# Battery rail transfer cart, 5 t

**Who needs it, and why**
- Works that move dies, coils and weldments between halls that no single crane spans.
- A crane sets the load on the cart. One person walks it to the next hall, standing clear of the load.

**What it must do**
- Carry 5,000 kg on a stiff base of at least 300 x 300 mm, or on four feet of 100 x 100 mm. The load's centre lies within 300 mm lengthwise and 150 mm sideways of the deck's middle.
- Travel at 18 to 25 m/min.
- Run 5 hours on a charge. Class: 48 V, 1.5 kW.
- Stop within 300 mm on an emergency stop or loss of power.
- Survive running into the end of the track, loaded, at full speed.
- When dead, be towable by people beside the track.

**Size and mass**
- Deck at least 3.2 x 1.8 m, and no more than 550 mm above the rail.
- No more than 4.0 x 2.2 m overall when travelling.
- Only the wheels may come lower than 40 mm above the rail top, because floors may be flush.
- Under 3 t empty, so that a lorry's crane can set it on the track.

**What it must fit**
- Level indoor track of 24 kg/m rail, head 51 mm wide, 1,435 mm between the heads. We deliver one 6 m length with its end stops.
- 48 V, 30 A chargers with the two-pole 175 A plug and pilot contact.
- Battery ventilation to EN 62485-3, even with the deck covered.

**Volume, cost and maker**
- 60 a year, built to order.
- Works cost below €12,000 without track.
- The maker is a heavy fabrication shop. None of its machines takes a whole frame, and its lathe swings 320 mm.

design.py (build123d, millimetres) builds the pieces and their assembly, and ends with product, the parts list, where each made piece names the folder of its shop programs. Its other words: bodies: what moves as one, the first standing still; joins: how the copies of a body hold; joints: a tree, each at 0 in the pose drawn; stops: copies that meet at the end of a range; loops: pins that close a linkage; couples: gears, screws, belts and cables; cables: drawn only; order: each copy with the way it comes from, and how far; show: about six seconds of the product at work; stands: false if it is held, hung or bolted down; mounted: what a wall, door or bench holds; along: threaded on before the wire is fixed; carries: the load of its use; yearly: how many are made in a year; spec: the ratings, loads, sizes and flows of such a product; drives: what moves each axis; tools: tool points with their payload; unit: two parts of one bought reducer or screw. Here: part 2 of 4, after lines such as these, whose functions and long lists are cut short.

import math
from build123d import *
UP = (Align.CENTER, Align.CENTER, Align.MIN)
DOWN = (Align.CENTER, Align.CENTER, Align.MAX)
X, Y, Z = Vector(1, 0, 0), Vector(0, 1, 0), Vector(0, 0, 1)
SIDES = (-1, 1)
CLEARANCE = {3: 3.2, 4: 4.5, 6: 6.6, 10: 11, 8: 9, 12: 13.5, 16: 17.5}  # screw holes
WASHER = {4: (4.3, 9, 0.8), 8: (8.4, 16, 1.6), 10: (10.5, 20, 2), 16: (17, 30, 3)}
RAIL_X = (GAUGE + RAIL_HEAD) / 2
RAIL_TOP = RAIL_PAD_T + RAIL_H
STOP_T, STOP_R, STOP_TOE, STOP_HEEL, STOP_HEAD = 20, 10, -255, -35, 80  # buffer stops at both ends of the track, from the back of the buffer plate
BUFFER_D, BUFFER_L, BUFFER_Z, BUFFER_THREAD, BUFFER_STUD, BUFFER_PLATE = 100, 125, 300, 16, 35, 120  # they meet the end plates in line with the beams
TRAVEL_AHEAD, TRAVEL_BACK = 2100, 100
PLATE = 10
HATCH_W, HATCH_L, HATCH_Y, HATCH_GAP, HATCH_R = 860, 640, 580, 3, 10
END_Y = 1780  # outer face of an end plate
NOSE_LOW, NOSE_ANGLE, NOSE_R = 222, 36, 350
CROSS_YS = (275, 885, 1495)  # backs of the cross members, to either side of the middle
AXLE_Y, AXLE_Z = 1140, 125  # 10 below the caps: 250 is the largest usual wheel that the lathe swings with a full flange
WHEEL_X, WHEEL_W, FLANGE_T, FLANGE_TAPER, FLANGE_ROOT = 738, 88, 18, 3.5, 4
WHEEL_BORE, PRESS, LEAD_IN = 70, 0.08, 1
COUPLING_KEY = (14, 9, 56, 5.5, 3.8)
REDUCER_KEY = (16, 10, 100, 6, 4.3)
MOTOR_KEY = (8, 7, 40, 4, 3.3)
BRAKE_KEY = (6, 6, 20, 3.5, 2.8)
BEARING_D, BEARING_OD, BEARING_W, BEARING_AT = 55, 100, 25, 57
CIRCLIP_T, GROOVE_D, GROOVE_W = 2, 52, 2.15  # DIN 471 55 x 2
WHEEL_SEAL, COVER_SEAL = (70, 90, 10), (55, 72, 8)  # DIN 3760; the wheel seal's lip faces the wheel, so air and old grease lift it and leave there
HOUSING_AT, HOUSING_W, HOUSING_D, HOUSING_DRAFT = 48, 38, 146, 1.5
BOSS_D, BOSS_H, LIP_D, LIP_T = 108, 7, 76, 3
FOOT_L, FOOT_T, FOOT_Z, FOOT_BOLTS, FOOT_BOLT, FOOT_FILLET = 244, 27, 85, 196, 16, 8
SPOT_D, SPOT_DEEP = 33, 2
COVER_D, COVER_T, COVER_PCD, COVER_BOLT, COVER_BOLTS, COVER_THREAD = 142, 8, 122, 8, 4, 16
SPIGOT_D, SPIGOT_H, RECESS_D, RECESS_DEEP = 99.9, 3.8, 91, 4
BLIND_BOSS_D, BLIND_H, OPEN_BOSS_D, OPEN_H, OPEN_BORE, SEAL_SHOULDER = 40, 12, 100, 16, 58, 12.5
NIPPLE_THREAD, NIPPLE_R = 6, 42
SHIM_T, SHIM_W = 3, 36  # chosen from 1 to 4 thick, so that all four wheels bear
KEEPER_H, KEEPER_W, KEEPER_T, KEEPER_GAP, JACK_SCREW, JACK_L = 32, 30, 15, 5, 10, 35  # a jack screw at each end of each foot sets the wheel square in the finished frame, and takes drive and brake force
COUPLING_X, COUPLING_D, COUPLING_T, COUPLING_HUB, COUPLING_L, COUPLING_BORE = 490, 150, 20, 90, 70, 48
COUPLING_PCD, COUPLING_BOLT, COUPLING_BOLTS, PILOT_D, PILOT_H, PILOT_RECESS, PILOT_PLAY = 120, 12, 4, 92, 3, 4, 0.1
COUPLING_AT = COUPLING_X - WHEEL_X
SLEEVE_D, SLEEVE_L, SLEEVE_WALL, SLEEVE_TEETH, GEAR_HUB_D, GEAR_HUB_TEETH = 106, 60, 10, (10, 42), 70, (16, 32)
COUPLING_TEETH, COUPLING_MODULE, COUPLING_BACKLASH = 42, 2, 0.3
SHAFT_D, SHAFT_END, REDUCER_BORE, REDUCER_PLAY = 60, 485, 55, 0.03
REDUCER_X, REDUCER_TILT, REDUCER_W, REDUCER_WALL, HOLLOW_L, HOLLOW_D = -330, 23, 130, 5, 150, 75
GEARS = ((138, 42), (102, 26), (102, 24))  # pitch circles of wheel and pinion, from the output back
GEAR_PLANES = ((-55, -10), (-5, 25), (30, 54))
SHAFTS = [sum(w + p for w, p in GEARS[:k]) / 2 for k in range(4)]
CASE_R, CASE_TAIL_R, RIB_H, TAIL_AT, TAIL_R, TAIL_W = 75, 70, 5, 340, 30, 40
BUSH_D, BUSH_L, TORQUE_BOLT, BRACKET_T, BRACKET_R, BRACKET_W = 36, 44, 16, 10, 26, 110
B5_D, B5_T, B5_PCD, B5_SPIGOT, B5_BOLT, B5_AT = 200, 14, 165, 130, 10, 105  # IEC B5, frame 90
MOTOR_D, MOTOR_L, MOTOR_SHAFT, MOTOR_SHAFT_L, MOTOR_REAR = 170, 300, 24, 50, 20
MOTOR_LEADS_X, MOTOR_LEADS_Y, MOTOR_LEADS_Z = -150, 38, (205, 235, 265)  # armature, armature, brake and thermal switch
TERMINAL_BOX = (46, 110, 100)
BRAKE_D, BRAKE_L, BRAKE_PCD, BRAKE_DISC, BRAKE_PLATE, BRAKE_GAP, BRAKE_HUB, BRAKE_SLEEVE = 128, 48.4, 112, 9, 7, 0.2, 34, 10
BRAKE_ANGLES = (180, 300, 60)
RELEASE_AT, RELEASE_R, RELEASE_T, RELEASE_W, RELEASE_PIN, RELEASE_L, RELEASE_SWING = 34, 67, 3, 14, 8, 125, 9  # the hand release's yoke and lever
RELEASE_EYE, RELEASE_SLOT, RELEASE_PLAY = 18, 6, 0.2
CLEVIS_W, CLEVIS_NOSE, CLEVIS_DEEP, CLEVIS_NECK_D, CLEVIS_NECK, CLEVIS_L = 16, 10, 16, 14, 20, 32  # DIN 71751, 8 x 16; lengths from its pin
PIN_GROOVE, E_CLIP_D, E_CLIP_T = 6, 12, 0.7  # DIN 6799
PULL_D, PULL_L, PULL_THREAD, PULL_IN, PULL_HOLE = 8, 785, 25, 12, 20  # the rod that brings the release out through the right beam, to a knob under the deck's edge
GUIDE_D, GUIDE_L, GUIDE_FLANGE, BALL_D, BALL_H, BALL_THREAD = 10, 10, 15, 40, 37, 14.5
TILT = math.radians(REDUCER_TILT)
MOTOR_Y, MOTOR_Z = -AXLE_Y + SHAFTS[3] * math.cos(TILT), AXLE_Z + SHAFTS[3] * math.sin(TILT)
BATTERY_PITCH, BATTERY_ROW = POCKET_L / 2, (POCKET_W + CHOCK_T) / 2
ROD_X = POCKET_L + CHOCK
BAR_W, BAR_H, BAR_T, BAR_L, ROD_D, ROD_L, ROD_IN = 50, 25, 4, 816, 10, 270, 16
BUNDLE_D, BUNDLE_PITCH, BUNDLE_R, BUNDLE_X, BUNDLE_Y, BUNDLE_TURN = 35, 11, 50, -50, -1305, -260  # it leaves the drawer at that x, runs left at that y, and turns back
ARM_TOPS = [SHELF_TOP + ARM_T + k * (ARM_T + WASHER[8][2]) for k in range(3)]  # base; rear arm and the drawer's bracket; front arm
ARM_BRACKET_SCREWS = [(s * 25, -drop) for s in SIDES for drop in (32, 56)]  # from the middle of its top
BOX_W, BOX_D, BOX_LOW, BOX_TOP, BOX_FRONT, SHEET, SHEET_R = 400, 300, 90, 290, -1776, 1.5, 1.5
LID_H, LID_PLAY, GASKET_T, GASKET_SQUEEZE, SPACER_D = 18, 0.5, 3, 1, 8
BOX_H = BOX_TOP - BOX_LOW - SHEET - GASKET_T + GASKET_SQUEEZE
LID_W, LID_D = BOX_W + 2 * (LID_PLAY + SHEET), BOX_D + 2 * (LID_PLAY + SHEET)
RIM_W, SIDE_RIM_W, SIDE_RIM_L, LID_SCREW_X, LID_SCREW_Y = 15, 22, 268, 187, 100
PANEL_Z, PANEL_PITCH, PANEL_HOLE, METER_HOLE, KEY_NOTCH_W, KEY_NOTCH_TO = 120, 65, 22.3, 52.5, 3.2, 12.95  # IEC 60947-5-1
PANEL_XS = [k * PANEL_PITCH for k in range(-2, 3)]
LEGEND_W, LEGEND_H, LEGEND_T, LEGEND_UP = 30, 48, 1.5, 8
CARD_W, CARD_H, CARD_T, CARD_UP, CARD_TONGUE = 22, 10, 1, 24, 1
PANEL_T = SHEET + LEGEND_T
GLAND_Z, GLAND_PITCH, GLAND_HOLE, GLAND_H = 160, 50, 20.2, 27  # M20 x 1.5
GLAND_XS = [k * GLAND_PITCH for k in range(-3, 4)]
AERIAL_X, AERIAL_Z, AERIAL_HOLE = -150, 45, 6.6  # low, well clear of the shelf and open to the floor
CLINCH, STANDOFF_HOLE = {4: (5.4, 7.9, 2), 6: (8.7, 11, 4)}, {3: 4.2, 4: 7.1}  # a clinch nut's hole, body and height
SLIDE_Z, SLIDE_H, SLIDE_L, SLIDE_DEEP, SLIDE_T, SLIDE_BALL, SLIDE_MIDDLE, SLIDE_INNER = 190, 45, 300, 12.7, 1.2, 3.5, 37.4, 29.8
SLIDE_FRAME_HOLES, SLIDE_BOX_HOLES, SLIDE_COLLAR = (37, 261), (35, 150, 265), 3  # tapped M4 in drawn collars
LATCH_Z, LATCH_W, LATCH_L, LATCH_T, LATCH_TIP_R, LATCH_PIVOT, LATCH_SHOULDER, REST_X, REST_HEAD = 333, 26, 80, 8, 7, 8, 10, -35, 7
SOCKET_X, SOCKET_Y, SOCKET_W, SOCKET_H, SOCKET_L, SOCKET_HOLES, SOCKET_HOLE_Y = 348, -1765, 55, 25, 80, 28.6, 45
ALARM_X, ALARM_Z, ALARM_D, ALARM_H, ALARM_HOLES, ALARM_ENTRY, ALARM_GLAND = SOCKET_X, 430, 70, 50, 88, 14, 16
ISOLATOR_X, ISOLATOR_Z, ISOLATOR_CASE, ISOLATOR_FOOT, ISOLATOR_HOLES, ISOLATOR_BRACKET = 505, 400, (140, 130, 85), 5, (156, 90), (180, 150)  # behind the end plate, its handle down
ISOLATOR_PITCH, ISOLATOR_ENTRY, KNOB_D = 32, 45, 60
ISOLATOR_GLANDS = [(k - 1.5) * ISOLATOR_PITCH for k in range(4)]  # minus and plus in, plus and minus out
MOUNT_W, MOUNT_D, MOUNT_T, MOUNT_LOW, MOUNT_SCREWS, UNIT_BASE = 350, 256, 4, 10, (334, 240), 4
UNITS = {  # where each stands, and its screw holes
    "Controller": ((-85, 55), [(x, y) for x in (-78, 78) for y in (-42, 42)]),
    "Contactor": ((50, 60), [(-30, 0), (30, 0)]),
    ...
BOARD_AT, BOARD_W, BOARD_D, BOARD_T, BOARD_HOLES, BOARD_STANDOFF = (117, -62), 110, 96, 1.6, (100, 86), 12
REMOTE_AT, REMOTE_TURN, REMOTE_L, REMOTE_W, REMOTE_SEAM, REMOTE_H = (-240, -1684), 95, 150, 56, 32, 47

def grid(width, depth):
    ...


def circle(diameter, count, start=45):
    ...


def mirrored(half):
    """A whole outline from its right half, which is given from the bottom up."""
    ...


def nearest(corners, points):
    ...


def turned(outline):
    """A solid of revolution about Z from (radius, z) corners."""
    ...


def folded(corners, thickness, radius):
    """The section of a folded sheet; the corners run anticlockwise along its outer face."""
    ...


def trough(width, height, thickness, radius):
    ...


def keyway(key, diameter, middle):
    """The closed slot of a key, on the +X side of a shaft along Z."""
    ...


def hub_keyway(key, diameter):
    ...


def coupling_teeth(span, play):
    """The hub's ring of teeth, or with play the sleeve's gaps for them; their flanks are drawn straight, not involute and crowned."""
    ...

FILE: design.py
def make_shaft_coupling():  # the gear hub, which tilts and slides in its sleeve
    bore, hub, face = COUPLING_BORE / 2, GEAR_HUB_D / 2, COUPLING_X - SHAFT_END
    with BuildPart() as part:
        add(turned([(0, face), (hub, face), (hub, COUPLING_L - LEAD_IN), (hub - LEAD_IN, COUPLING_L), (0, COUPLING_L)]))
        add(coupling_teeth(GEAR_HUB_TEETH, 0))
        add(turned([(0, face), (bore, face), (bore, COUPLING_L - LEAD_IN), (bore + LEAD_IN, COUPLING_L), (0, COUPLING_L)]), mode=Mode.SUBTRACT)
        add(hub_keyway(COUPLING_KEY, COUPLING_BORE), mode=Mode.SUBTRACT)
    return part.part


def make_coupling_sleeve():
    pilot, barrel, flange, seal, wall = PILOT_D / 2, SLEEVE_D / 2, COUPLING_D / 2, GEAR_HUB_D / 2 + 0.5, SLEEVE_L - SLEEVE_WALL
    first, last = SLEEVE_TEETH
    with BuildPart() as sleeve:
        add(turned([(pilot + 0.5, 0), (flange - 1, 0), (flange, 1), (flange, COUPLING_T - 1), (flange - 1, COUPLING_T), (barrel, COUPLING_T), (barrel, SLEEVE_L - 3), (barrel - 3, SLEEVE_L),
                    (seal, SLEEVE_L), (seal, wall), (pilot, wall), (pilot, last), (seal, last), (seal, first), (pilot, first), (pilot, 0.5)]))
        add(coupling_teeth(SLEEVE_TEETH, COUPLING_BACKLASH), mode=Mode.SUBTRACT)
        with Locations(*circle(COUPLING_PCD, COUPLING_BOLTS)):
            Hole(COUPLING_BOLT / 2)
    return sleeve.part


def housing_outline(stock=0):
    """Ring and foot at the parting; stock is the machining allowance on the foot."""
    ring, under = HOUSING_D / 2, FOOT_Z - FOOT_T
    with BuildSketch() as outline:
        Circle(ring)
        Rectangle(HOUSING_D, under, align=(Align.CENTER, Align.MIN))
        with Locations((0, under)):
            Rectangle(FOOT_L + 2 * stock, FOOT_T + stock, align=(Align.CENTER, Align.MIN))
        fillet(nearest(outline.vertices(), mirrored([(ring, under)])), FOOT_FILLET)
    return outline.sketch


def housing_casting(stock):
    """The body as cast, parted in its middle, with stock on the foot and the cover's face."""
    parting = Plane.XY.offset(HOUSING_W / 2) * housing_outline(stock)
    with BuildPart() as body:
        extrude(parting, amount=HOUSING_W / 2 + stock, dir=Z, taper=HOUSING_DRAFT)
        extrude(parting, amount=HOUSING_W / 2, dir=-Z, taper=HOUSING_DRAFT)
        Cone(BOSS_D / 2 - 1, BOSS_D / 2, BOSS_H, align=DOWN)
        fillet([edge for edge in body.edges().filter_by(GeomType.CIRCLE) if abs(edge.radius - BOSS_D / 2) < 0.01], 3)
    return body.part


def make_bearing_housing():  # wheel side at z = 0, foot at +Y
    seat, seal, shoulder, lip = BEARING_OD / 2, WHEEL_SEAL[1] / 2, BEARING_AT - HOUSING_AT, LIP_T - BOSS_H
    with BuildPart() as housing:
        add(housing_casting(3))
        with Locations((0, FOOT_Z, HOUSING_W)):  # the machined foot, its ends and the cover's face
            Box(FOOT_L, 2 * HOUSING_D, 2 * HOUSING_W, align=(Align.CENTER, Align.MAX, Align.MAX), mode=Mode.INTERSECT)
        add(turned([(0, -BOSS_H), (LIP_D / 2, -BOSS_H), (LIP_D / 2, lip), (seal, lip), (seal, shoulder - 0.5), (seal + 0.5, shoulder), (seat, shoulder),
                    (seat, HOUSING_W - LEAD_IN), (seat + LEAD_IN, HOUSING_W), (0, HOUSING_W)]), mode=Mode.SUBTRACT)
        with Locations((0, 0, HOUSING_W)), Locations(*circle(COVER_PCD, COVER_BOLTS)):
            Hole(COVER_BOLT / 2, COVER_THREAD)
        with Locations(*[Plane.XZ * Pos(s * FOOT_BOLTS / 2, HOUSING_W / 2, FOOT_T - FOOT_Z) for s in SIDES]):
            CounterBoreHole(CLEARANCE[FOOT_BOLT] / 2, SPOT_D / 2, SPOT_DEEP)
    return housing.part


def cover(centre, boss, high, nipple):
    """A bearing cover, its flange on z = 0; centre: the corners from the boss's face in to the recess."""
    spigot, flange = SPIGOT_D / 2, COVER_D / 2
    with BuildPart() as part:
        add(turned([(RECESS_D / 2, RECESS_DEEP), (RECESS_D / 2, -SPIGOT_H), (spigot - 0.5, -SPIGOT_H), (spigot, 0.5 - SPIGOT_H), (spigot, 0), (flange, 0), (flange, COVER_T - 1), (flange - 1, COVER_T),
                    (boss / 2, COVER_T), (boss / 2, high - 1), (boss / 2 - 1, high), *centre]))
        with Locations(*circle(COVER_PCD, COVER_BOLTS)):
            Hole(CLEARANCE[COVER_BOLT] / 2)
        with Locations(nipple):
            Hole(NIPPLE_THREAD / 2)
    return part.part


def make_blind_cover():
    return cover([(0, BLIND_H), (0, RECESS_DEEP)], BLIND_BOSS_D, BLIND_H, (0, 0))


def make_seal_cover():  # its seal goes in from the bearing's side, so the grease presses it against the shoulder
    seat, bore = COVER_SEAL[1] / 2, OPEN_BORE / 2
    return cover([(bore, OPEN_H), (bore, SEAL_SHOULDER), (seat, SEAL_SHOULDER), (seat, RECESS_DEEP + 0.5), (seat + 0.5, RECESS_DEEP)], OPEN_BOSS_D, OPEN_H, (0, -NIPPLE_R))


def make_bearing_inner_ring():  # with its two rows of barrel rollers, drawn as rings
    r, w = BEARING_D / 2, BEARING_W
    return turned([(r, 1.5), (r + 1.5, 0), (33, 0), (33, 2), (43.4, 2), (45, w / 2 - 1), (36, w / 2 - 1), (36, w / 2 + 1), (45, w / 2 + 1), (43.4, w - 2), (33, w - 2), (33, w), (r + 1.5, w), (r, w - 1.5)])


def make_bearing_outer_ring():
    r, w = BEARING_OD / 2, BEARING_W
    return turned([(43.45, 0), (r - 1.5, 0), (r, 1.5), (r, w - 1.5), (r - 1.5, w), (43.45, w), (43.45, w - 2), (45.05, w / 2 + 1), (45.05, w / 2 - 1), (43.45, 2)])


def make_lip_seal(d, od, w):
    """Air side on z = 0."""
    r, h = d / 2, (od - d) / 2
    ring = [(0.93, 0), (1, 0.1), (1, 0.9), (0.93, 1), (0.76, 1), (0.72, 0.95), (0.72, 0.28)]
    lip = [(0.3, 0.28), (0.25, 0.42), (0.3, 0.56), (0.41, 0.62), (0.41, 0.72), (0.36, 0.88), (0.3, 0.95), (0.23, 0.95), (0, 0.72), (0.205, 0.28), (0.22, 0)]
    return turned([*((r + a * h, b * w) for a, b in ring), *((r + a * w, b * w) for a, b in lip)])


def make_circlip():
    inner, wide, lug, gap = GROOVE_D / 2, 5.4, 7.2, 6
    with BuildPart() as ring:
        with BuildSketch():
            with Locations((0, 0.2 * wide)):
                Circle(inner + 0.8 * wide)
            with Locations((0, -inner - lug)):
                Rectangle(gap + 10, 2 * lug, align=(Align.CENTER, Align.MIN))
            Circle(inner + lug, mode=Mode.INTERSECT)
            Circle(inner, mode=Mode.SUBTRACT)
            Rectangle(gap, 2 * inner, align=(Align.CENTER, Align.MAX), mode=Mode.SUBTRACT)
            with GridLocations(gap + 5, 0, 2, 1), Locations((0, -inner - lug / 2)):
                Circle(1.25, mode=Mode.SUBTRACT)
        extrude(amount=CIRCLIP_T)
    return ring.part


def make_grease_nipple():  # DIN 71412 A
    r = NIPPLE_THREAD / 2
    with BuildPart() as nipple:
        add(turned([(0, -5.5), (r - 0.6, -5.5), (r, -4.9), (r, 3), (2.45, 4.4), (2.45, 5.8), (3.25, 6.8), (3.25, 7.9), (1.6, 10.5), (1, 10.5), (1, 10), (0, 10)]))
        with BuildSketch():
            RegularPolygon(7 / 2, 6, major_radius=False, rotation=30)
        extrude(amount=3)
        with Locations((0, 0, 9.6)):
            Sphere(0.9)  # the ball that closes it
        with Locations((0, 0, -5.5)):
            Cylinder(1.25, 8.5, align=UP, mode=Mode.SUBTRACT)
    return nipple.part


# ---------------------------------------------------------------- bought drive: Z along the axle, X from the output to the motor

LAY_D, INPUT_D, RUN = 30, 40, 0.1  # journals inside the reducer and their play


def case_outline(grow):
    near, far, length = CASE_R + grow, CASE_TAIL_R + grow, SHAFTS[3]
    lean = math.asin((near - far) / length)
    s, c = math.sin(lean), math.cos(lean)
    with BuildSketch() as outline:
        with BuildLine():
            ThreePointArc((near * s, near * c), (-near, 0), (near * s, -near * c))
            Line((near * s, -near * c), (length + far * s, -far * c))
            ThreePointArc((length + far * s, -far * c), (length + far, 0), (length + far * s, far * c))
            Line((length + far * s, far * c), (near * s, near * c))
        make_face()
    return outline.sketch


def make_reducer_case():
    half = REDUCER_W / 2
    with BuildPart() as case:
        extrude(case_outline(0), amount=half, both=True)
        fillet(case.edges().group_by(Axis.Z)[0] + case.edges().group_by(Axis.Z)[-1], 4)
        with PolarLocations(CASE_R, 7, start_angle=95, angular_range=140):  # cooling ribs
            Box(2 * RIB_H - 1, 6, REDUCER_W - 20)
        with BuildSketch():  # the joint of the two halves, flush underneath
            add(case_outline(RIB_H))
            with Locations(Rot(0, 0, -REDUCER_TILT) * Pos(0, 1 - CASE_R)):
                Rectangle(2 * CASE_R, 2 * RIB_H, align=(Align.CENTER, Align.MAX), mode=Mode.SUBTRACT)
        extrude(amount=5, both=True)
        Cylinder(HOLLOW_D / 2 + 20, HOLLOW_L - 6)
        with Locations((SHAFTS[1], 0), (SHAFTS[2], 0)):
            Cylinder(LAY_D / 2 + 12, REDUCER_W + 12)
        with Locations((SHAFTS[3], 0, half)):
            Cylinder(55, B5_AT - half, align=UP)
        with Locations((SHAFTS[3], 0, B5_AT)):
            Cylinder(B5_D / 2, B5_T + 4, align=DOWN)
            Hole(B5_SPIGOT / 2 + 0.03, 5)
            with Locations(*circle(B5_PCD, 4, 45 - REDUCER_TILT)):
                Hole(B5_BOLT / 2, B5_T + 4)
        with BuildSketch():  # the tail, which the torque brackets hold
            SlotCenterPoint((TAIL_AT - 35, 0), (TAIL_AT, 0), 2 * TAIL_R)
            with Locations((TAIL_AT, 0)):
                Circle(BUSH_D / 2, mode=Mode.SUBTRACT)
        extrude(amount=TAIL_W / 2, both=True)
        with Locations(Plane.XZ * Pos(SHAFTS[2], -30, -CASE_R - 8), Plane.XZ * Pos(SHAFTS[1], -30, CASE_R + 8) * Rot(180, 0, 0)):  # filler and drain plugs
            Cylinder(10, 18, align=UP)
        extrude(case_outline(-REDUCER_WALL), amount=half - REDUCER_WALL, both=True, mode=Mode.SUBTRACT)
        Hole((HOLLOW_D + RUN) / 2)
        with Locations((SHAFTS[1], 0), (SHAFTS[2], 0)):
            Cylinder((LAY_D + RUN) / 2, REDUCER_W + 4 + RUN, mode=Mode.SUBTRACT)
        with Locations((SHAFTS[3], 0)):
            Cylinder((INPUT_D + RUN) / 2, B5_AT, align=UP, mode=Mode.SUBTRACT)
    return case.part


def gear_blank(stage, which):
    """A wheel (0) or pinion (1) drawn to its pitch circle."""
    low, high = GEAR_PLANES[stage]
    r = GEARS[stage][which] / 2 - 0.25  # the helical teeth are left off
    return turned([(0, low), (r, low), (r, high), (0, high)])


def make_reducer_output():
    with BuildPart() as output:
        Cylinder(HOLLOW_D / 2, HOLLOW_L)
        add(gear_blank(0, 0))
        Hole(REDUCER_BORE / 2)
        add(hub_keyway(REDUCER_KEY, REDUCER_BORE), mode=Mode.SUBTRACT)
    return output.part


def make_layshaft(stage):
    with BuildPart() as part:
        Cylinder(11, REDUCER_W)
        with Locations((0, 0, REDUCER_W / 2 - 2), (0, 0, 2 - REDUCER_W / 2)):
            Cylinder(LAY_D / 2, 8)
        add(gear_blank(stage, 1))
        add(gear_blank(stage + 1, 0))
    return part.part


def make_reducer_input():
    floor = B5_AT + 3 - MOTOR_SHAFT_L
    with BuildPart() as part:
        add(gear_blank(2, 1))
        add(turned([(0, GEAR_PLANES[2][1]), (11, GEAR_PLANES[2][1]), (11, 54.5), (INPUT_D / 2, 54.5), (INPUT_D / 2, B5_AT - 5), (MOTOR_SHAFT / 2 + 0.01, B5_AT - 5), (MOTOR_SHAFT / 2 + 0.01, floor), (0, floor)]))
        with Locations((0, 0, floor)):
            Box(MOTOR_SHAFT / 2 + MOTOR_KEY[4], MOTOR_KEY[0], B5_AT, align=(Align.MIN, Align.CENTER, Align.MIN), mode=Mode.SUBTRACT)
    return part.part


def make_torque_bush():
    return turned([(8.25, -BUSH_L / 2), (12, -BUSH_L / 2), (12, -TAIL_W / 2), (BUSH_D / 2, -TAIL_W / 2), (BUSH_D / 2, TAIL_W / 2), (12, TAIL_W / 2), (12, BUSH_L / 2), (8.25, BUSH_L / 2)])


def make_motor_stator():  # flange face on z = 0, terminal box at -X
    yoke = MOTOR_D / 2
    with BuildPart() as stator:
        add(turned([(15.05, -3.5), (B5_SPIGOT / 2, -3.5), (B5_SPIGOT / 2, 0), (B5_D / 2, 0), (B5_D / 2, B5_T), (62, B5_T), (62, 55), (yoke, 65), (yoke, MOTOR_L - 6), (yoke - 6, MOTOR_L), (12.55, MOTOR_L),
                    (12.55, MOTOR_L - 20), (yoke - 10, MOTOR_L - 20), (yoke - 10, 215), (58, 215), (58, 85), (yoke - 10, 85), (yoke - 10, 75), (50, 62), (50, 22), (15.05, 22)]))  # yoke, magnets and end shields
        with Locations((0, 0, 250)), PolarLocations(58, 4, start_angle=45):  # brushes, and their caps
            Box(2 * (58 - 40.3), 16, 25)
            with Locations((22, 0)):
                Cylinder(16, 20, rotation=(0, 90, 0))
        with Locations((-yoke - 15, 0, MOTOR_LEADS_Z[1])):
            Box(*TERMINAL_BOX)
        with BuildSketch(Plane.YZ.offset(MOTOR_LEADS_X)):
            with Locations(*[(MOTOR_LEADS_Y, z) for z in MOTOR_LEADS_Z]):
                RegularPolygon(12.5, 6, major_radius=False)
        extrude(amount=30)
        with Locations((0, 0, B5_T)), Locations(*circle(B5_PCD, 4)):
            Hole(CLEARANCE[B5_BOLT] / 2, B5_T)
        with Locations((0, 0, MOTOR_L)), Locations(*circle(BRAKE_PCD, 3, BRAKE_ANGLES[0])):
            Hole(6 / 2, 15)
    return stator.part


MOTOR_KEY_AT, BRAKE_KEY_AT = -25, MOTOR_L + 12


def make_motor_rotor():  # shaft, armature and commutator
    with BuildPart() as rotor:
        add(turned([(0, 3 - MOTOR_SHAFT_L), (MOTOR_SHAFT / 2, 3 - MOTOR_SHAFT_L), (MOTOR_SHAFT / 2, -4), (15, -4), (15, 22.1), (19, 22.1), (19, 66), (46, 66), (50, 85), (57, 85), (57, 215), (50, 215), (46, 232), (40, 232),
                    (40, 268), (16, 268), (16, MOTOR_L - 20.1), (12.5, MOTOR_L - 20.1), (12.5, MOTOR_L), (MOTOR_REAR / 2, MOTOR_L), (MOTOR_REAR / 2, MOTOR_L + 26), (0, MOTOR_L + 26)]))
        add(keyway(MOTOR_KEY, MOTOR_SHAFT, MOTOR_KEY_AT), mode=Mode.SUBTRACT)
        add(keyway(BRAKE_KEY, MOTOR_REAR, BRAKE_KEY_AT), mode=Mode.SUBTRACT)
    return rotor.part


def make_brake_body():
    low = BRAKE_DISC + BRAKE_PLATE + BRAKE_GAP
    with BuildPart() as body:
        add(turned([(BRAKE_HUB / 2 + 0.5, low), (BRAKE_D / 2, low), (BRAKE_D / 2, BRAKE_L - 1.3), (BRAKE_D / 2 - 1.3, BRAKE_L), (40, BRAKE_L), (40, BRAKE_L - 0.8), (BRAKE_HUB / 2 + 0.5, BRAKE_L - 0.8)]))
        with Locations(*circle(BRAKE_PCD, 3, BRAKE_ANGLES[0])):
            Cylinder(BRAKE_SLEEVE / 2, low, align=UP)
            Hole(6.4 / 2)
        add(release_pins(RELEASE_PIN + RUN, RELEASE_R - 9), mode=Mode.SUBTRACT)
    return body.part


def release_pins(diameter, inner):
    """The two pivots of the hand release, from that radius outward."""
    with BuildPart() as pins:
        with Locations((0, 0, RELEASE_AT)), PolarLocations(inner, 2, start_angle=90):
            Cylinder(diameter / 2, RELEASE_R + RELEASE_T / 2 - inner, rotation=(0, 90, 0), align=UP)
    return pins.part


def make_brake_lever():  # it holds the brake open only while it is pulled; the brake's own springs return it
    with BuildPart() as lever:
        with BuildSketch(Plane.XY.offset(RELEASE_AT)):
            Circle(RELEASE_R + RELEASE_T)
            Circle(RELEASE_R, mode=Mode.SUBTRACT)
            with Locations((-RELEASE_PIN, 0)):
                Rectangle(RELEASE_R, 3 * RELEASE_R, align=(Align.MAX, Align.CENTER), mode=Mode.SUBTRACT)
        extrude(amount=RELEASE_W / 2, both=True)
        add(release_pins(RELEASE_PIN, RELEASE_R - 8.5))
        with BuildSketch(Plane.XZ), Locations((RELEASE_L, RELEASE_AT)):
            Rectangle(RELEASE_L - RELEASE_R - 1, RELEASE_W, align=(Align.MAX, Align.CENTER))
            SlotCenterToCenter(RELEASE_SLOT, RELEASE_EYE)
            SlotCenterToCenter(RELEASE_SLOT, PULL_D + RELEASE_PLAY, mode=Mode.SUBTRACT)
        extrude(amount=PULL_D / 2, both=True)
    return lever.part


def make_release_clevis():  # its pin along Y through the origin, the rod along +Z
    with BuildPart() as clevis:
        with Locations((0, 0, -CLEVIS_NOSE)):
            Box(CLEVIS_W, CLEVIS_W, CLEVIS_NOSE + CLEVIS_NECK, align=UP)
        chamfer(clevis.edges().filter_by(Axis.Y).group_by(Axis.Z)[0], 4)
        Cylinder(CLEVIS_NECK_D / 2, CLEVIS_L, align=UP)
        Box(CLEVIS_W, PULL_D + RELEASE_PLAY, 2 * CLEVIS_DEEP, mode=Mode.SUBTRACT)
        with Locations((0, 0, CLEVIS_L)):
            Hole(PULL_D / 2, CLEVIS_L - CLEVIS_DEEP)
        with Locations(Plane.XZ):
            Hole(PULL_D / 2)
    return clevis.part


def make_clevis_pin():  # its head on z = 0
    r, head, groove = PULL_D / 2, E_CLIP_D / 2, PIN_GROOVE / 2
    near = -CLEVIS_W - RELEASE_PLAY
    far = near - E_CLIP_T - 0.05
    return turned([(0, far - 2), (r - 0.5, far - 2), (r, far - 1.5), (r, far), (groove, far), (groove, near), (r, near), (r, 0), (head, 0), (head, 2), (0, 2)])


def make_pin_clip():  # open toward +X
    with BuildPart() as clip:
        with BuildSketch():
            Circle(E_CLIP_D / 2)
            Circle(PIN_GROOVE / 2, mode=Mode.SUBTRACT)
            Rectangle(E_CLIP_D, 5.3, align=(Align.MIN, Align.CENTER), mode=Mode.SUBTRACT)
        extrude(amount=E_CLIP_T)
    return clip.part


def make_release_rod():  # threaded at both ends
    with BuildPart() as rod:
        Cylinder(PULL_D / 2, PULL_L, align=UP)
    return rod.part


def make_rod_guide():  # its flange on z = 0
    bore, seat, flange = (PULL_D + 0.06) / 2, GUIDE_D / 2, GUIDE_FLANGE / 2
    return turned([(bore, 1 - GUIDE_L), (seat - 0.5, 1 - GUIDE_L), (seat, 1.8 - GUIDE_L), (seat, 0), (flange, 0), (flange, 1), (bore, 1)])


def make_release_knob():  # its flat on z = 0
    with BuildPart() as knob:
        with Locations((0, 0, BALL_H - BALL_D / 2)):
            Sphere(BALL_D / 2)
        Cylinder(BALL_D, BALL_D, align=DOWN, mode=Mode.SUBTRACT)
        Cylinder(PULL_D / 2, BALL_THREAD + 1, align=UP, mode=Mode.SUBTRACT)
    return knob.part


def make_brake_plate():
    with BuildPart() as plate:
        with BuildSketch(Plane.XY.offset(BRAKE_DISC)):
            Circle(BRAKE_D / 2 - 0.5)
            Circle(BRAKE_HUB / 2 + 0.5, mode=Mode.SUBTRACT)
            with Locations(*circle(BRAKE_PCD, 3, BRAKE_ANGLES[0])):
                Circle(BRAKE_SLEEVE / 2 + 0.2, mode=Mode.SUBTRACT)
        extrude(amount=BRAKE_PLATE)
    return plate.part


def make_brake_disc():
    with BuildPart() as disc:
        Cylinder((BRAKE_PCD - BRAKE_SLEEVE) / 2 - 1, BRAKE_DISC, align=UP)
        Cylinder(BRAKE_HUB / 2, BRAKE_KEY[2], align=UP)
        Hole(MOTOR_REAR / 2)
        add(hub_keyway(BRAKE_KEY, MOTOR_REAR), mode=Mode.SUBTRACT)
    return disc.part


# ---------------------------------------------------------------- control box: origin in the middle of its underside

MOUNT_PLACES = grid(*MOUNT_SCREWS)
UNIT_SCREWS = [(x + u, y + v) for (x, y), holes in UNITS.values() for u, v in holes]
BOARD_SCREWS = [(BOARD_AT[0] + u, BOARD_AT[1] + v) for u, v in grid(*BOARD_HOLES)]
LID_SCREWS = grid(2 * LID_SCREW_X, 2 * LID_SCREW_Y)
BRACKET_SCREWS = [(BUNDLE_X + x, ARM_TOPS[1] - BOX_LOW + z) for x, z in ARM_BRACKET_SCREWS]
SIDE_HOLES = [(y - BOX_D / 2, SLIDE_Z - BOX_LOW) for y in SLIDE_BOX_HOLES]


def switch_hole():
    with BuildSketch() as hole:
        Circle(PANEL_HOLE / 2)
        Rectangle(KEY_NOTCH_W, KEY_NOTCH_TO, align=(Align.CENTER, Align.MIN))
    return hole.sketch


def make_box_body():  # front, floor and back, with their rims
    y = BOX_D / 2
    section = folded([(RIM_W - y, BOX_H), (-y, BOX_H), (-y, 0), (y, 0), (y, BOX_H), (y - RIM_W, BOX_H)], SHEET, SHEET_R)
    with BuildPart() as box:
        extrude(Plane.YZ * section, amount=BOX_W / 2, both=True)
        with BuildSketch(Plane.XZ.offset(y)):
            with Locations(*[(x, PANEL_Z) for x in PANEL_XS[:4]]):
                add(switch_hole())
            with Locations((PANEL_XS[4], PANEL_Z)):
                Circle(METER_HOLE / 2)
        extrude(amount=-SHEET, mode=Mode.SUBTRACT)
        with BuildSketch(Plane.XZ.offset(-y)):  # glands, aerial and the cable arm's bracket
            with Locations(*[(x, GLAND_Z) for x in GLAND_XS]):
                Circle(GLAND_HOLE / 2)
            with Locations((AERIAL_X, AERIAL_Z)):
                Circle(AERIAL_HOLE / 2)
            with Locations(*BRACKET_SCREWS):
                Circle(CLEARANCE[6] / 2)
        extrude(amount=SHEET, mode=Mode.SUBTRACT)
        with Locations((0, 0, SHEET)), Locations(*MOUNT_PLACES):
            Hole(STANDOFF_HOLE[4] / 2, SHEET)
    return box.part


def side_outline():
    """The flat of a side wall, which fits inside the body and its rims."""
    with BuildSketch() as outline:
        with Locations((0, BOX_H / 2)):
            RectangleRounded(BOX_D - 2 * SHEET, BOX_H - 2 * SHEET, SHEET_R)
        with Locations((0, BOX_H - SHEET - SHEET_R)):
            Rectangle(SIDE_RIM_L, 2 * SHEET, align=(Align.CENTER, Align.MIN), mode=Mode.SUBTRACT)
        with GridLocations(SIDE_RIM_L + SHEET, 0, 2, 1), Locations((0, BOX_H - SHEET)):  # bend reliefs
            SlotOverall(6 * SHEET, SHEET, rotation=90, mode=Mode.SUBTRACT)
        with Locations(*SIDE_HOLES):
            Circle(CLEARANCE[4] / 2, mode=Mode.SUBTRACT)
    return outline.sketch


def make_box_side():  # outer face on x = 0, rim toward -X; the seam weld also shuts its bend reliefs and the rim's corners
    with BuildPart() as side:
        extrude(Plane.YZ * side_outline(), amount=SHEET, dir=-X)
        extrude(Plane.XZ * folded([(0, BOX_H - 10), (0, BOX_H), (-SIDE_RIM_W, BOX_H)], SHEET, SHEET_R), amount=SIDE_RIM_L / 2, both=True)
        with Locations(*[(LID_SCREW_X - BOX_W / 2, s * LID_SCREW_Y, BOX_H) for s in SIDES]):
            Hole(CLINCH[4][0] / 2, SHEET)
    return side.part


def make_box_lid():  # drawn lying on its top
    bend = SHEET + SHEET_R
    with BuildPart() as lid:
        extrude(Plane.XZ * trough(LID_W, LID_H, SHEET, SHEET_R), amount=LID_D / 2 - bend, both=True)
        extrude(Plane.YZ * trough(LID_D, LID_H, SHEET, SHEET_R), amount=LID_W / 2 - bend, both=True)
        with Locations(*LID_SCREWS):
            Hole(CLEARANCE[4] / 2)
    return lid.part


def make_lid_gasket():
    with BuildPart() as gasket:
        with BuildSketch():
            RectangleRounded(BOX_W - 6, BOX_D - 6, 3)
            RectangleRounded(BOX_W - 2 * SIDE_RIM_W, BOX_D - 2 * RIM_W, 3, mode=Mode.SUBTRACT)
            with Locations(*LID_SCREWS):
                Circle(SPACER_D / 2, mode=Mode.SUBTRACT)
        extrude(amount=GASKET_T)
    return gasket.part


def make_lid_spacer():  # the screws clamp through these, which fix the gasket's squeeze at a third
    bore, height = WASHER[4][0] / 2, GASKET_T - GASKET_SQUEEZE
    return turned([(bore, 0), (SPACER_D / 2, 0), (SPACER_D / 2, height), (bore, height)])

def make_mounting_plate():
    with BuildPart() as plate:
        with BuildSketch():
            RectangleRounded(MOUNT_W, MOUNT_D, 5)
        extrude(amount=MOUNT_T)
        for diameter, places in ((CLEARANCE[4], MOUNT_PLACES), (4, UNIT_SCREWS), (STANDOFF_HOLE[3], BOARD_SCREWS)):
            with Locations(*places):
                Hole(diameter / 2)
    return plate.part


def make_relay_board():
    with BuildPart() as board:
        with BuildSketch():
            Rectangle(BOARD_W, BOARD_D)
            with Locations(*grid(*BOARD_HOLES)):
                Circle(CLEARANCE[3] / 2, mode=Mode.SUBTRACT)
        extrude(amount=BOARD_T)
    return board.part


def make_latch():  # pivot at the origin, blade along -X
    with BuildPart() as latch:
        with BuildSketch() as outline:
            r, waist = LATCH_W / 2, -0.6 * LATCH_L
            tip = [(-LATCH_L, 0.6 * r), (-LATCH_L, -0.6 * r)]
            Polygon((0, r), (waist, r), *tip, (waist, -r), (0, -r), align=None)
            fillet(nearest(outline.vertices(), tip), LATCH_TIP_R)
            Circle(r)
            Circle((LATCH_PIVOT + 0.3) / 2, mode=Mode.SUBTRACT)
        extrude(amount=LATCH_T)
    return latch.part


def slide_rail(height, web, lip, turned_in, back, front):
    low = min(web, lip)
    with BuildPart() as rail:
        with BuildSketch(Plane.YZ.offset(back)):
            with Locations((0, low)):
                Rectangle(height, abs(lip - web), align=(Align.CENTER, Align.MIN))
            with Locations((0, low + (SLIDE_T if web < lip else -SLIDE_T))):
                Rectangle(height - 2 * SLIDE_T - 2 * turned_in, abs(lip - web), align=(Align.CENTER, Align.MIN), mode=Mode.SUBTRACT)
            with Locations((0, (web + lip) / 2)):
                Rectangle(height - 2 * SLIDE_T, abs(lip - web) - 2 * SLIDE_T, mode=Mode.SUBTRACT)
        extrude(amount=front - back)
        fillet(rail.edges().filter_by(Axis.X).group_by(Axis.Z)[0 if web < lip else -1], SLIDE_T)
    return rail.part


def ball_rows(x, outer, inner):
    return [Location((x, s * (outer + inner - 2 * SLIDE_T) / 4, 7.6), (0, 90, 0)) for s in SIDES]


def stop_tab(front, low, high):
    with BuildPart() as tab:
        with Locations((front, 9, low)):
            Box(SLIDE_T, 6, high - low, align=(Align.MAX, Align.CENTER, Align.MIN))
    return tab.part


def make_slide_frame_rail():  # its back on z = 0; it opens to +X
    with BuildPart() as rail:
        add(slide_rail(SLIDE_H, 0, SLIDE_DEEP - 1.8, 1.5, -SLIDE_L, 0))
        with Locations(*ball_rows(-SLIDE_L / 2, SLIDE_H, SLIDE_MIDDLE)):
            Cylinder(SLIDE_BALL / 2 + 0.05, SLIDE_L + 1, mode=Mode.SUBTRACT)
        with Locations((3 - SLIDE_T / 2 - SLIDE_L, 0, 0)):
            Box(SLIDE_T, SLIDE_H / 3, SLIDE_DEEP - 3, align=UP)
        add(stop_tab(-1, 0, SLIDE_COLLAR))
        with Locations(*[(-x, 0) for x in SLIDE_FRAME_HOLES]):
            Cylinder(3, SLIDE_COLLAR, align=UP)
            Hole(4 / 2)
    return rail.part


def make_slide_middle_rail():
    behind = -1 - SLIDE_T - SLIDE_L / 2
    with BuildPart() as rail:
        add(slide_rail(SLIDE_MIDDLE, 3.6, SLIDE_DEEP - 1.4, 1.5, 3 - SLIDE_L, -1))
        with Locations(*ball_rows(-0.74 * SLIDE_L, SLIDE_H, SLIDE_MIDDLE), *ball_rows(-0.26 * SLIDE_L, SLIDE_MIDDLE, SLIDE_INNER)):
            Cylinder(SLIDE_BALL / 2, 0.44 * SLIDE_L)  # the rows of balls, drawn as bars
        for tab in ((behind, 1.7, 4), (-1, 4, 9), (3 + SLIDE_T - SLIDE_L, 4, 9)):
            add(stop_tab(*tab))
    return rail.part


def make_slide_box_rail():
    with BuildPart() as rail:
        add(slide_rail(SLIDE_INNER, SLIDE_DEEP, 5.2, 0, 3 - SLIDE_L, 0))
        with Locations(*ball_rows(-SLIDE_L / 2, SLIDE_MIDDLE, SLIDE_INNER)):
            Cylinder(SLIDE_BALL / 2 + 0.05, SLIDE_L + 1, mode=Mode.SUBTRACT)
        for front in (-1 - SLIDE_T - SLIDE_L / 2, 3 + 2 * SLIDE_T - SLIDE_L):
            add(stop_tab(front, 6, SLIDE_DEEP))
        with Locations(*[(-x, 0, SLIDE_DEEP) for x in SLIDE_BOX_HOLES]):
            Cylinder(3, SLIDE_COLLAR, align=DOWN)
            Hole(4 / 2)
    return rail.part


# ---------------------------------------------------------------- bought panel devices: the panel's face on z = 0, +Y up


def make_legend_holder():
    with BuildPart() as holder:
        with BuildSketch():
            with Locations((0, LEGEND_UP)):
                RectangleRounded(LEGEND_W, LEGEND_H, 4)
            add(switch_hole(), mode=Mode.SUBTRACT)
        extrude(amount=-LEGEND_T)
        add(make_legend_card(), mode=Mode.SUBTRACT)
    return holder.part


def make_legend_card():
    with BuildPart() as card:
        with Locations((0, CARD_UP)):
            Box(CARD_W, CARD_H, CARD_T, align=DOWN)
        with Locations((0, CARD_UP, -CARD_T / 2)):  # its tongues lie behind the holder's frame
            Box(CARD_W + 2 * CARD_TONGUE, CARD_H, CARD_T / 2, align=DOWN)
    return card.part


def make_panel_nut():
    with BuildPart() as nut:
        with BuildSketch(Plane.XY.offset(-PANEL_T)):
            Circle(14.3)
            Circle(11, mode=Mode.SUBTRACT)
            with PolarLocations(14.6, 12):
                Circle(1.2, mode=Mode.SUBTRACT)
        extrude(amount=-5)
    return nut.part


def foot(radius):
    """A headed stem under z = 0, by which a button or lens is captive in its housing."""
    return turned([(0, -4), (radius, -4), (radius, -2), (radius - 1.5, -2), (radius - 1.5, 0), (0, 0)])


def make_lamp_body():
    with BuildPart() as body:
        Cylinder(29 / 2, 3, align=UP)
        Cylinder(11, 42, align=DOWN)
        add(Pos(0, 0, 3) * foot(9), mode=Mode.SUBTRACT)
        with Locations((-6, 0, -42), (6, 0, -42)):  # the two terminals
            Cylinder(3.25, 5, align=UP, mode=Mode.SUBTRACT)
    return body.part


def make_lamp_lens():
    with BuildPart() as lens:
        with Locations((0, 0, 3)):
            Cylinder(27 / 2, 9, align=UP)
        fillet(lens.edges().group_by(Axis.Z)[-1], 3.6)
        add(Pos(0, 0, 3) * foot(9))
    return lens.part


def make_switch_head(face):
    with BuildPart() as head:
        add(turned([(0, 2), (0, -16), (11, -16), (11, 0), (15, 0), (15, 7.5), (13.5, 9), (face / 2 + 0.15, 9), (face / 2 + 0.15, 2)]))
        with Locations((0, 11.5)):  # the lug that sits in the hole's notch
            Box(3, 2.4, 0.8 * PANEL_T, align=DOWN)
    return head.part


def make_contacts():
    with BuildPart() as block:
        with Locations((0, 0, -12)):
            Box(30, 34, 8, align=DOWN)
            Hole(11.05, 4)
        with Locations((0, 0, -45)):
            Box(9.8, 40, 25, align=UP)
            with GridLocations(0, 30, 1, 2):  # screw terminals
                Cylinder(3.3, 2, align=UP, mode=Mode.SUBTRACT)
    return block.part


def make_key_lock():  # the lock barrel with its key
    with BuildPart() as lock:
        add(turned([(0, 2), (9.5, 2), (9.5, 9.9), (8.9, 10.5), (0, 10.5)]))
        with BuildSketch(Plane.YZ):
            with Locations((0, 17)):
                Rectangle(8, 16)
            with Locations((0, 32)):
                RectangleRounded(24, 20, 7)
            with Locations((0, 37)):
                Circle(2.5, mode=Mode.SUBTRACT)
        extrude(amount=1, both=True)
    return lock.part


RING_R, RING_WIRE = 11, 1.5


def make_key_ring():
    with BuildPart() as ring:
        Torus(RING_R, RING_WIRE / 2)
    return ring.part


def make_spare_key():  # hangs by its hole at the origin
    with BuildPart() as key:
        with BuildSketch():
            with Locations((0, -5)):
                RectangleRounded(24, 20, 7)
            Polygon((-4, -14), (-4, -38), (0, -42), (4, -38), (2, -35), (4, -32), (2, -28), (4, -25), (4, -14), align=None)
            Circle(2.5, mode=Mode.SUBTRACT)
        extrude(amount=1, both=True)
    return key.part


def make_selector_handle():
    with BuildPart() as handle:
        with Locations((0, 0, 2)):
            Cylinder(23 / 2, 7.5, align=UP)
        with BuildSketch(Plane.XY.offset(9.3)):
            RectangleRounded(8, 27, 3.5)
        extrude(amount=15.7, taper=3)
        fillet(handle.edges().group_by(Axis.Z)[-1], 0.8)
    return handle.part


STOP_TRAVEL = 4


def make_stop_body():
    return turned([(0, 1), (0, -16), (11, -16), (11, 0), (14.75, 0), (14.75, 7), (13.75, 8), (9.15, 8), (9.15, 1)])


def make_stop_head():
    with BuildPart() as head:
        with Locations((0, 0, 8 + STOP_TRAVEL)):
            Cylinder(20, 12, align=UP)
        fillet(head.edges().group_by(Axis.Z)[-1], 5)
        fillet(head.edges().group_by(Axis.Z)[0], 1.5)
        with Locations((0, 0, 1.5 + STOP_TRAVEL)):
            Cylinder(9, 8, align=UP)
        with BuildSketch(Plane.XY.offset(20 + STOP_TRAVEL)):  # grip grooves for the twist release
            for angle in (0, 120, 240):
                SlotArc(CenterArc((0, 0), 11, angle, 70), 2)
        extrude(amount=-0.7, mode=Mode.SUBTRACT)
    return head.part


def make_meter():
    with BuildPart() as meter:
        add(turned([(0, -45), (26, -45), (26, 0), (29, 0), (29, 3), (27, 5), (24.5, 5), (23.5, 3.5), (0, 3.5)]))
        with Locations((0, 7, 3.5), (0, -7, 3.5)):  # windows of the charge bar and the hour counter
            Box(30, 7, 0.8, align=DOWN, mode=Mode.SUBTRACT)
        with Locations((-10, 0, -45), (10, 0, -45)):
            Cylinder(2.5, 6, align=DOWN)
    return meter.part


def make_meter_nut():
    return turned([(26, -SHEET - 8), (31, -SHEET - 8), (31, -SHEET), (26, -SHEET)])


def make_gland():
    with BuildPart() as gland:
        add(turned([(6.5, -8), (10, -8), (10, 0), (12, 0), (12, 19), (11, 24), (7.7, GLAND_H), (6.5, GLAND_H)]))
        for low, high in ((0, 6.5), (7.5, 17)):
            with BuildSketch(Plane.XY.offset(low)):
                RegularPolygon(12.5, 6, major_radius=False)
                Circle(7, mode=Mode.SUBTRACT)
            extrude(amount=high - low)
    return gland.part


def make_gland_nut():
    return hexagon(26, 6, 20)


def make_aerial_nut():
    return hexagon(8, 3, 6.3)


def make_aerial():
    return turned([(0, -9), (3.15, -9), (3.15, 0), (6, 0), (6, 22), (4.5, 26), (3.5, 98), (2, 100), (0, 100)])


# ---------------------------------------------------------------- bought switchgear

POWER_STUDS = {"Controller": [(x, 25, 62) for x in (-54, -18, 18, 54)], "Contactor": [(0, -17, 82), (0, 17, 82)]}


def cased(name, base, body):
    """A unit on a base with screw holes, and its power studs."""
    with BuildPart() as unit:
        with BuildSketch():
            RectangleRounded(*base, 4)
            with Locations(*UNITS[name][1]):
                Circle(CLEARANCE[4] / 2, mode=Mode.SUBTRACT)
        extrude(amount=UNIT_BASE)
        with BuildSketch():
            RectangleRounded(*body[:2], 5)
        extrude(amount=body[2])
        chamfer(unit.edges().group_by(Axis.Z)[-1], 2)
        for stud in POWER_STUDS.get(name, ()):
            with Locations(stud):
                Cylinder(7, 14, align=DOWN)
    return unit.part


def make_controller():
    with BuildPart() as unit:
        add(cased("Controller", (170, 100), (140, 96, 50)))
        with Locations((40, -30, 50)):  # keyed signal socket
            Box(34, 14, 8, align=UP)
        with Locations((-25, -20, 50)), GridLocations(10, 0, 7, 1):
            Box(3, 40, 6, align=UP)
    return unit.part


def make_contactor():
    with BuildPart() as unit:
        add(cased("Contactor", (72, 40), (44, 58, 70)))
        with Locations((-8, -29, 45), (8, -29, 45)):  # coil tabs
            Box(6.3, 12, 0.8)
    return unit.part


def make_isolator():  # switch and terminals are shut in its case; glands at -Y
    width, depth, height = ISOLATOR_CASE
    with BuildPart() as unit:
        with BuildSketch():
            RectangleRounded(ISOLATOR_HOLES[0] + 14, ISOLATOR_HOLES[1] + 20, 6)
            with Locations(*grid(*ISOLATOR_HOLES)):
                Circle(CLEARANCE[6] / 2, mode=Mode.SUBTRACT)
        extrude(amount=ISOLATOR_FOOT)
        with BuildSketch():
            RectangleRounded(width, depth, 8)
        extrude(amount=height)
        fillet(unit.edges().group_by(Axis.Z)[-1], 4)
        with BuildSketch(Plane.XZ.offset(depth / 2)):
            with Locations(*[(x, ISOLATOR_ENTRY) for x in ISOLATOR_GLANDS]):
                RegularPolygon(12.5, 6, major_radius=False, rotation=30)
        extrude(amount=GLAND_H)
        with Locations((0, 0, height)):
            add(foot(12), mode=Mode.SUBTRACT)
    return unit.part


def make_isolator_handle():  # takes a padlock in the off position
    with BuildPart() as handle:
        Cylinder(KNOB_D / 2, 8, align=UP)
        with BuildSketch():
            RectangleRounded(KNOB_D - 4, 14, 5)
        extrude(amount=32)
        fillet(handle.edges().group_by(Axis.Z)[-1], 3)
        with Locations(Plane.XZ * Pos(KNOB_D / 4, 20)):
            Hole(8 / 2)
        add(foot(12))
    return handle.part


FUSE_TERMINALS = [(x, y, 36) for x, y in grid(34, 15)]


def make_fuse_block():
    with BuildPart() as unit:
        add(cased("Fuse block", (76, 30), (54, 30, 30)))
        with Locations(*FUSE_TERMINALS):
            Cylinder(4.5, 6, align=DOWN)
        with Locations((0, 0, 30)), GridLocations(0, 15, 1, 2):  # the two fuses
            Box(20, 9, 10, align=UP)
    return unit.part


def make_receiver():
    with BuildPart() as unit:
        add(cased("Receiver", (164, 76), (136, 76, 55)))
        with Locations((50, 15, 55), (-50, 22, 55)):  # cable outlet and aerial socket
            Cylinder(7, 8, align=UP)
    return unit.part


def make_converter():
    with BuildPart() as unit:
        add(cased("Converter", (56, 98), (56, 70, 26)))
        with Locations((0, 0, 26)), GridLocations(8, 0, 6, 1):
            Box(2.5, 36, 8, align=UP)
    return unit.part


def make_charging_socket():  # two-pole 175 A connector, its mouths on y = 0, hanging under z = 0
    with BuildPart() as socket:
        Box(SOCKET_W, SOCKET_L, SOCKET_H, align=(Align.CENTER, Align.MIN, Align.MAX))
        fillet(socket.edges().filter_by(Axis.Y), 4)
        with BuildSketch(Plane.XZ):
            with Locations((-SOCKET_W / 4 + 0.5, -SOCKET_H / 2), (SOCKET_W / 4 - 0.5, -SOCKET_H / 2)):
                RectangleRounded(22, 18, 3)
        extrude(amount=-28, mode=Mode.SUBTRACT)
        with Locations((-SOCKET_W / 4, 18, -SOCKET_H / 2), (SOCKET_W / 4, 18, -SOCKET_H / 2)):  # contact tongues
            Box(12, 22, 3)
        with Locations(Plane.XZ * Pos(0, -4)):  # pilot contact
            Hole(1, 10)
        with Locations(*[(s * SOCKET_HOLES / 2, SOCKET_HOLE_Y) for s in SIDES]):
            Hole(CLEARANCE[6] / 2)
    return socket.part


def make_alarm():  # its cable gland at -Y
    with BuildPart() as alarm:
        with BuildSketch():
            SlotOverall(ALARM_HOLES + 18, 30)
            with GridLocations(ALARM_HOLES, 0, 2, 1):
                Circle(CLEARANCE[6] / 2, mode=Mode.SUBTRACT)
        extrude(amount=5)
        Cylinder(ALARM_D / 2, ALARM_H, align=UP)
        fillet(alarm.edges().group_by(Axis.Z)[-1], 4)
        with Locations((0, 0, ALARM_H - 14)), PolarLocations(ALARM_D / 2, 10):  # sound slots
            Box(8, 4, 16, mode=Mode.SUBTRACT)
        with BuildSketch(Plane.XZ), Locations((0, ALARM_ENTRY)):
            RegularPolygon(9.5, 6, major_radius=False)
        extrude(amount=ALARM_D / 2 + ALARM_GLAND)
    return alarm.part


# ---------------------------------------------------------------- radio transmitter: head at +X

REMOTE_CORNERS = grid(REMOTE_L - 14, REMOTE_W - 10)
REMOTE_KEYS = [(x, y, REMOTE_H) for x in (-12, 10, 32) for y in (-12, 12)]
REMOTE_STOP = (REMOTE_L / 2 - 18, 11, REMOTE_H)
REMOTE_BUMPERS = [(x, y, REMOTE_H - 6) for x, y in REMOTE_CORNERS[:2]]
REMOTE_CATCHES = [(x, 0, REMOTE_SEAM + 4) for x in (-28, 28)]


def remote_shell():
    """The outline with its four corner lobes."""
    with BuildSketch() as outline:
        RectangleRounded(REMOTE_L, REMOTE_W - 4, 8)
        with Locations(*REMOTE_CORNERS):
            Circle(9)
    return outline.sketch


def remote_seam():
    """All above the seam, which dips at both ends."""
    end = REMOTE_L / 2
    with BuildPart() as above:
        with BuildSketch(Plane.XZ):
            Polygon(*mirrored([(end - 36, REMOTE_SEAM + 4), (end - 26, REMOTE_SEAM - 2), (end + 10, REMOTE_SEAM - 2), (end + 10, 2 * REMOTE_H)]), align=None)
        extrude(amount=REMOTE_W, both=True)
    return above.part


def make_transmitter_back():
    with BuildPart() as back:
        extrude(Plane.XY.offset(7) * remote_shell(), amount=REMOTE_H, dir=Z)
        add(remote_seam(), mode=Mode.SUBTRACT)
        with Locations(*REMOTE_CATCHES):
            add(foot(8), mode=Mode.SUBTRACT)
        with Locations(*REMOTE_CORNERS):  # rubber feet
            add(turned([(0, 0), (8, 0), (11, 3), (11, 9), (8, 15), (0, 15)]))
        with Locations(Plane.YZ.offset(REMOTE_L / 2 - 2) * Pos(0, 22)):  # aerial
            add(turned([(0, 0), (7, 0), (7, 10), (5, 14), (5, 28), (6.5, 31), (6.5, 42), (4, 45), (0, 45)]))
    return back.part


def make_transmitter_front():
    with BuildPart() as front:
        extrude(remote_shell(), amount=REMOTE_H, dir=Z)
        chamfer(front.edges().group_by(Axis.Z)[-1], 2)
        add(remote_seam(), mode=Mode.INTERSECT)
        with Locations(*[(x, y, REMOTE_H - 2) for x, y in REMOTE_CORNERS[2:]]):  # horns that guard the stop button
            Cone(6, 4, 10, align=UP)
        with Locations((REMOTE_L / 2 - 18, -11, REMOTE_H)):  # the key
            Cylinder(7, 12, align=UP)
        with Locations(*REMOTE_BUMPERS):
            Cylinder(7.5, 6, align=UP, mode=Mode.SUBTRACT)
        with Locations(*REMOTE_KEYS, REMOTE_STOP, *REMOTE_BUMPERS):
            add(foot(5), mode=Mode.SUBTRACT)
        with Locations(*REMOTE_CATCHES):
            add(foot(8))
    return front.part


def make_transmitter_key():
    with BuildPart() as key:
        with BuildSketch():
            RectangleRounded(16, 18, 3)
        extrude(amount=4)
        chamfer(key.edges().group_by(Axis.Z)[-1], 1)
        add(foot(5))
    return key.part


def make_transmitter_stop():
    with BuildPart() as button:
        add(turned([(0, 0), (6, 0), (6, 5), (9, 6), (9, 11), (7, 13), (0, 13)]))
        add(foot(5))
    return button.part


def make_transmitter_bumper():
    with BuildPart() as bumper:
        Cylinder(7.5, 15, align=UP)
        fillet(bumper.edges().group_by(Axis.Z)[-1], 5)
        add(foot(5))
    return bumper.part


# ---------------------------------------------------------------- fasteners

HEXAGON = {6: (10, 4, 5.2), 8: (13, 5.3, 6.8), 10: (16, 6.4, 8.4), 16: (24, 10, 14.8)}  # across flats, head, nut
SPRING_WASHER_T, PIVOT_THREAD = 2, 11
ROUND_HEAD = {"ISO4762": {4: (7, 4, 3), 6: (10, 6, 5), 12: (18, 12, 10)}, "ISO7380": {4: (7.6, 2.2, 2.5)}, "ISO7045": {3: (5.6, 2.4, 2), 4: (8, 3.1, 2.5)}}  # diameter, height, recess


def hexagon(flats, height, bore=0):
    with BuildPart() as part:
        with BuildSketch():
            RegularPolygon(flats / 2, 6, major_radius=False)
        extrude(amount=height)
        add(turned([(bore / 2, 0), (flats / 2, 0), (0.6 * flats, 0.06 * flats), (0.6 * flats, height - 0.06 * flats), (flats / 2, height), (bore / 2, height)]), mode=Mode.INTERSECT)
    return part.part


def make_bolt(d, length):
    with BuildPart() as bolt:
        add(hexagon(*HEXAGON[d][:2]))
        add(turned([(0, -length), (d / 2 - 0.6, -length), (d / 2, 0.6 - length), (d / 2, 0), (0, 0)]))
    return bolt.part


def make_nut(d, insert=0):
    flats, _, height = HEXAGON[d]
    with BuildPart() as nut:
        add(hexagon(flats, height, d))
        if insert:
            add(turned([(d / 2, height), (0.47 * flats, height), (0.4 * flats, height + insert), (d / 2, height + insert)]))
    return nut.part


def make_washer(d):
    bore, outside, thick = WASHER[d]
    return turned([(bore / 2, 0), (outside / 2, 0), (outside / 2, thick), (bore / 2, thick)])


def make_spring_washer():  # DIN 127 B, M8, pressed flat
    with BuildPart() as washer:
        with BuildSketch():
            Circle(14.8 / 2)
            Circle(8.1 / 2, mode=Mode.SUBTRACT)
            Rectangle(8, 0.8, align=(Align.MIN, Align.CENTER), mode=Mode.SUBTRACT)
        extrude(amount=SPRING_WASHER_T)
    return washer.part


def make_screw(kind, d, length):
    head, high, recess = ROUND_HEAD[kind][d]
    crown = 0.3 if kind == "ISO4762" else 0.6 * high
    with BuildPart() as screw:
        add(turned([(0, -length), (d / 2 - 0.4, -length), (d / 2, 0.4 - length), (d / 2, 0), (head / 2, 0), (head / 2, high - crown), (head / 2 - crown, high), (0, high)]))
        with BuildSketch(Plane.XY.offset(high)):
            if kind == "ISO7045":
                Rectangle(recess + 0.6, 0.7)
                Rectangle(0.7, recess + 0.6)
            else:
                RegularPolygon(recess / 2, 6, major_radius=False)
        extrude(amount=-0.55 * high, mode=Mode.SUBTRACT)
    return screw.part


def make_shoulder_screw():  # ISO 7379
    with BuildPart() as screw:
        add(turned([(0, -PIVOT_THREAD), (3, -PIVOT_THREAD), (3, 0), (LATCH_PIVOT / 2, 0), (LATCH_PIVOT / 2, LATCH_SHOULDER), (6.5, LATCH_SHOULDER), (6.5, LATCH_SHOULDER + 5), (6, LATCH_SHOULDER + 5.5), (0, LATCH_SHOULDER + 5.5)]))
        with BuildSketch(Plane.XY.offset(LATCH_SHOULDER + 5.5)):
            RegularPolygon(2, 6, major_radius=False)
        extrude(amount=-3.3, mode=Mode.SUBTRACT)
    return screw.part


def make_tie_rod():
    return turned([(0, -ROD_L), (ROD_D / 2, -ROD_L), (ROD_D / 2, 0), (0, 0)])


def make_clinch_nut(d):
    shank, body, height = CLINCH[d]
    return turned([(d / 2, -0.9), (shank / 2, -0.9), (shank / 2, 0), (body / 2, 0), (body / 2, height), (d / 2, height)])


def make_standoff(d, length):
    return turned([(d / 2, 0), (STANDOFF_HOLE[d] / 2, 0), (STANDOFF_HOLE[d] / 2, length), (d / 2, length)])


# ---------------------------------------------------------------- places


def on_cart(x, y, height):
    return Vector(x, y, RAIL_TOP + height)


def at(x, y, height, z_dir=Z, x_dir=X):
    return Plane(origin=on_cart(x, y, height), x_dir=x_dir, z_dir=z_dir).location


def lengthwise(x, y=0, height=0):
    """A plate along the track, centred on x."""
    return at(x - PLATE / 2, y, height, X, Y)


def crosswise(x, y, height=0, thickness=PLATE, side=1):
    """A plate across the track, centred on y, with its X toward that side."""
    return at(x, y + side * thickness / 2, height, -side * Y, side * X)


TURN_OVER = Rot(180, 0, 0)
CORNERS = [(s, e) for e in SIDES for s in SIDES]  # side and end; the driven wheels come first
AXLES = [at(s * WHEEL_X, e * AXLE_Y, AXLE_Z, s * X, Z) for s, e in CORNERS]
HOUSINGS = [at(s * (WHEEL_X + way * HOUSING_AT), e * AXLE_Y, AXLE_Z, s * way * X, s * way * Y) for s, e in CORNERS for way in (1, -1)]  # outer, then inner
OPEN = (1, 3)  # the housings that a driven axle passes through
COVERS = [h * Pos(0, 0, HOUSING_W) for h in HOUSINGS]
BEARINGS = [h * Pos(0, 0, BEARING_AT - HOUSING_AT) for h in HOUSINGS]
FOOT_BOLT_PLACES = [h * Pos(s * FOOT_BOLTS / 2, FOOT_Z - FOOT_T + SPOT_DEEP, HOUSING_W / 2) * Rot(90, 0, 0) for h in HOUSINGS for s in SIDES]
JACKS = [h * Pos(s * FOOT_L / 2, FOOT_Z + SHIM_T - KEEPER_H / 2, HOUSING_W / 2) * Rot(0, s * 90, 0) for h in HOUSINGS for s in SIDES]  # on the ends of the feet
COUPLINGS = [a * Pos(0, 0, COUPLING_AT) for a in AXLES[:2]]
CROSS = at(0, -AXLE_Y, AXLE_Z, X, Z)
REDUCER = at(REDUCER_X, -AXLE_Y, AXLE_Z, X, Vector(0, math.cos(TILT), math.sin(TILT)))
MOTOR = at(REDUCER_X + B5_AT, MOTOR_Y, MOTOR_Z, X, Y)
BRAKE = MOTOR * Pos(0, 0, MOTOR_L)
CLEVIS = BRAKE * Pos(RELEASE_L, 0, RELEASE_AT)
CLEVIS_PIN = CLEVIS * Pos(0, CLEVIS_W / 2) * Rot(-90, 0, 0)
PULL_ROD = CLEVIS * Pos(0, 0, CLEVIS_L - PULL_IN)
BALL = PULL_ROD * Pos(0, 0, PULL_L - PULL_IN)
TAIL = REDUCER * Pos(TAIL_AT, 0, 0)
STOP_YS = [e * (END_Y + BUFFER_L + STOP_T + (TRAVEL_BACK if e > 0 else TRAVEL_AHEAD)) for _, e in CORNERS]
BUFFER_PLATES = [at(s * RAIL_X, y, BUFFER_Z, -e * Y) for (s, e), y in zip(CORNERS, STOP_YS)]
NOSE = math.radians(NOSE_ANGLE)
CROSS_WAYS = [(e * y, e * way) for e in SIDES for y, way in zip(CROSS_YS, (-1, 1, -1))]  # the back, and the way that the flanges point

BATTERY_XS = [(s * ROD_X + t * BATTERY_PITCH) / 2 for s in SIDES for t in SIDES]
BATTERY_SPOTS = [(row * x, HATCH_Y + row * BATTERY_ROW, (-1) ** k * row) for row in SIDES for k, x in enumerate(BATTERY_XS)]  # in series; which way plus lies
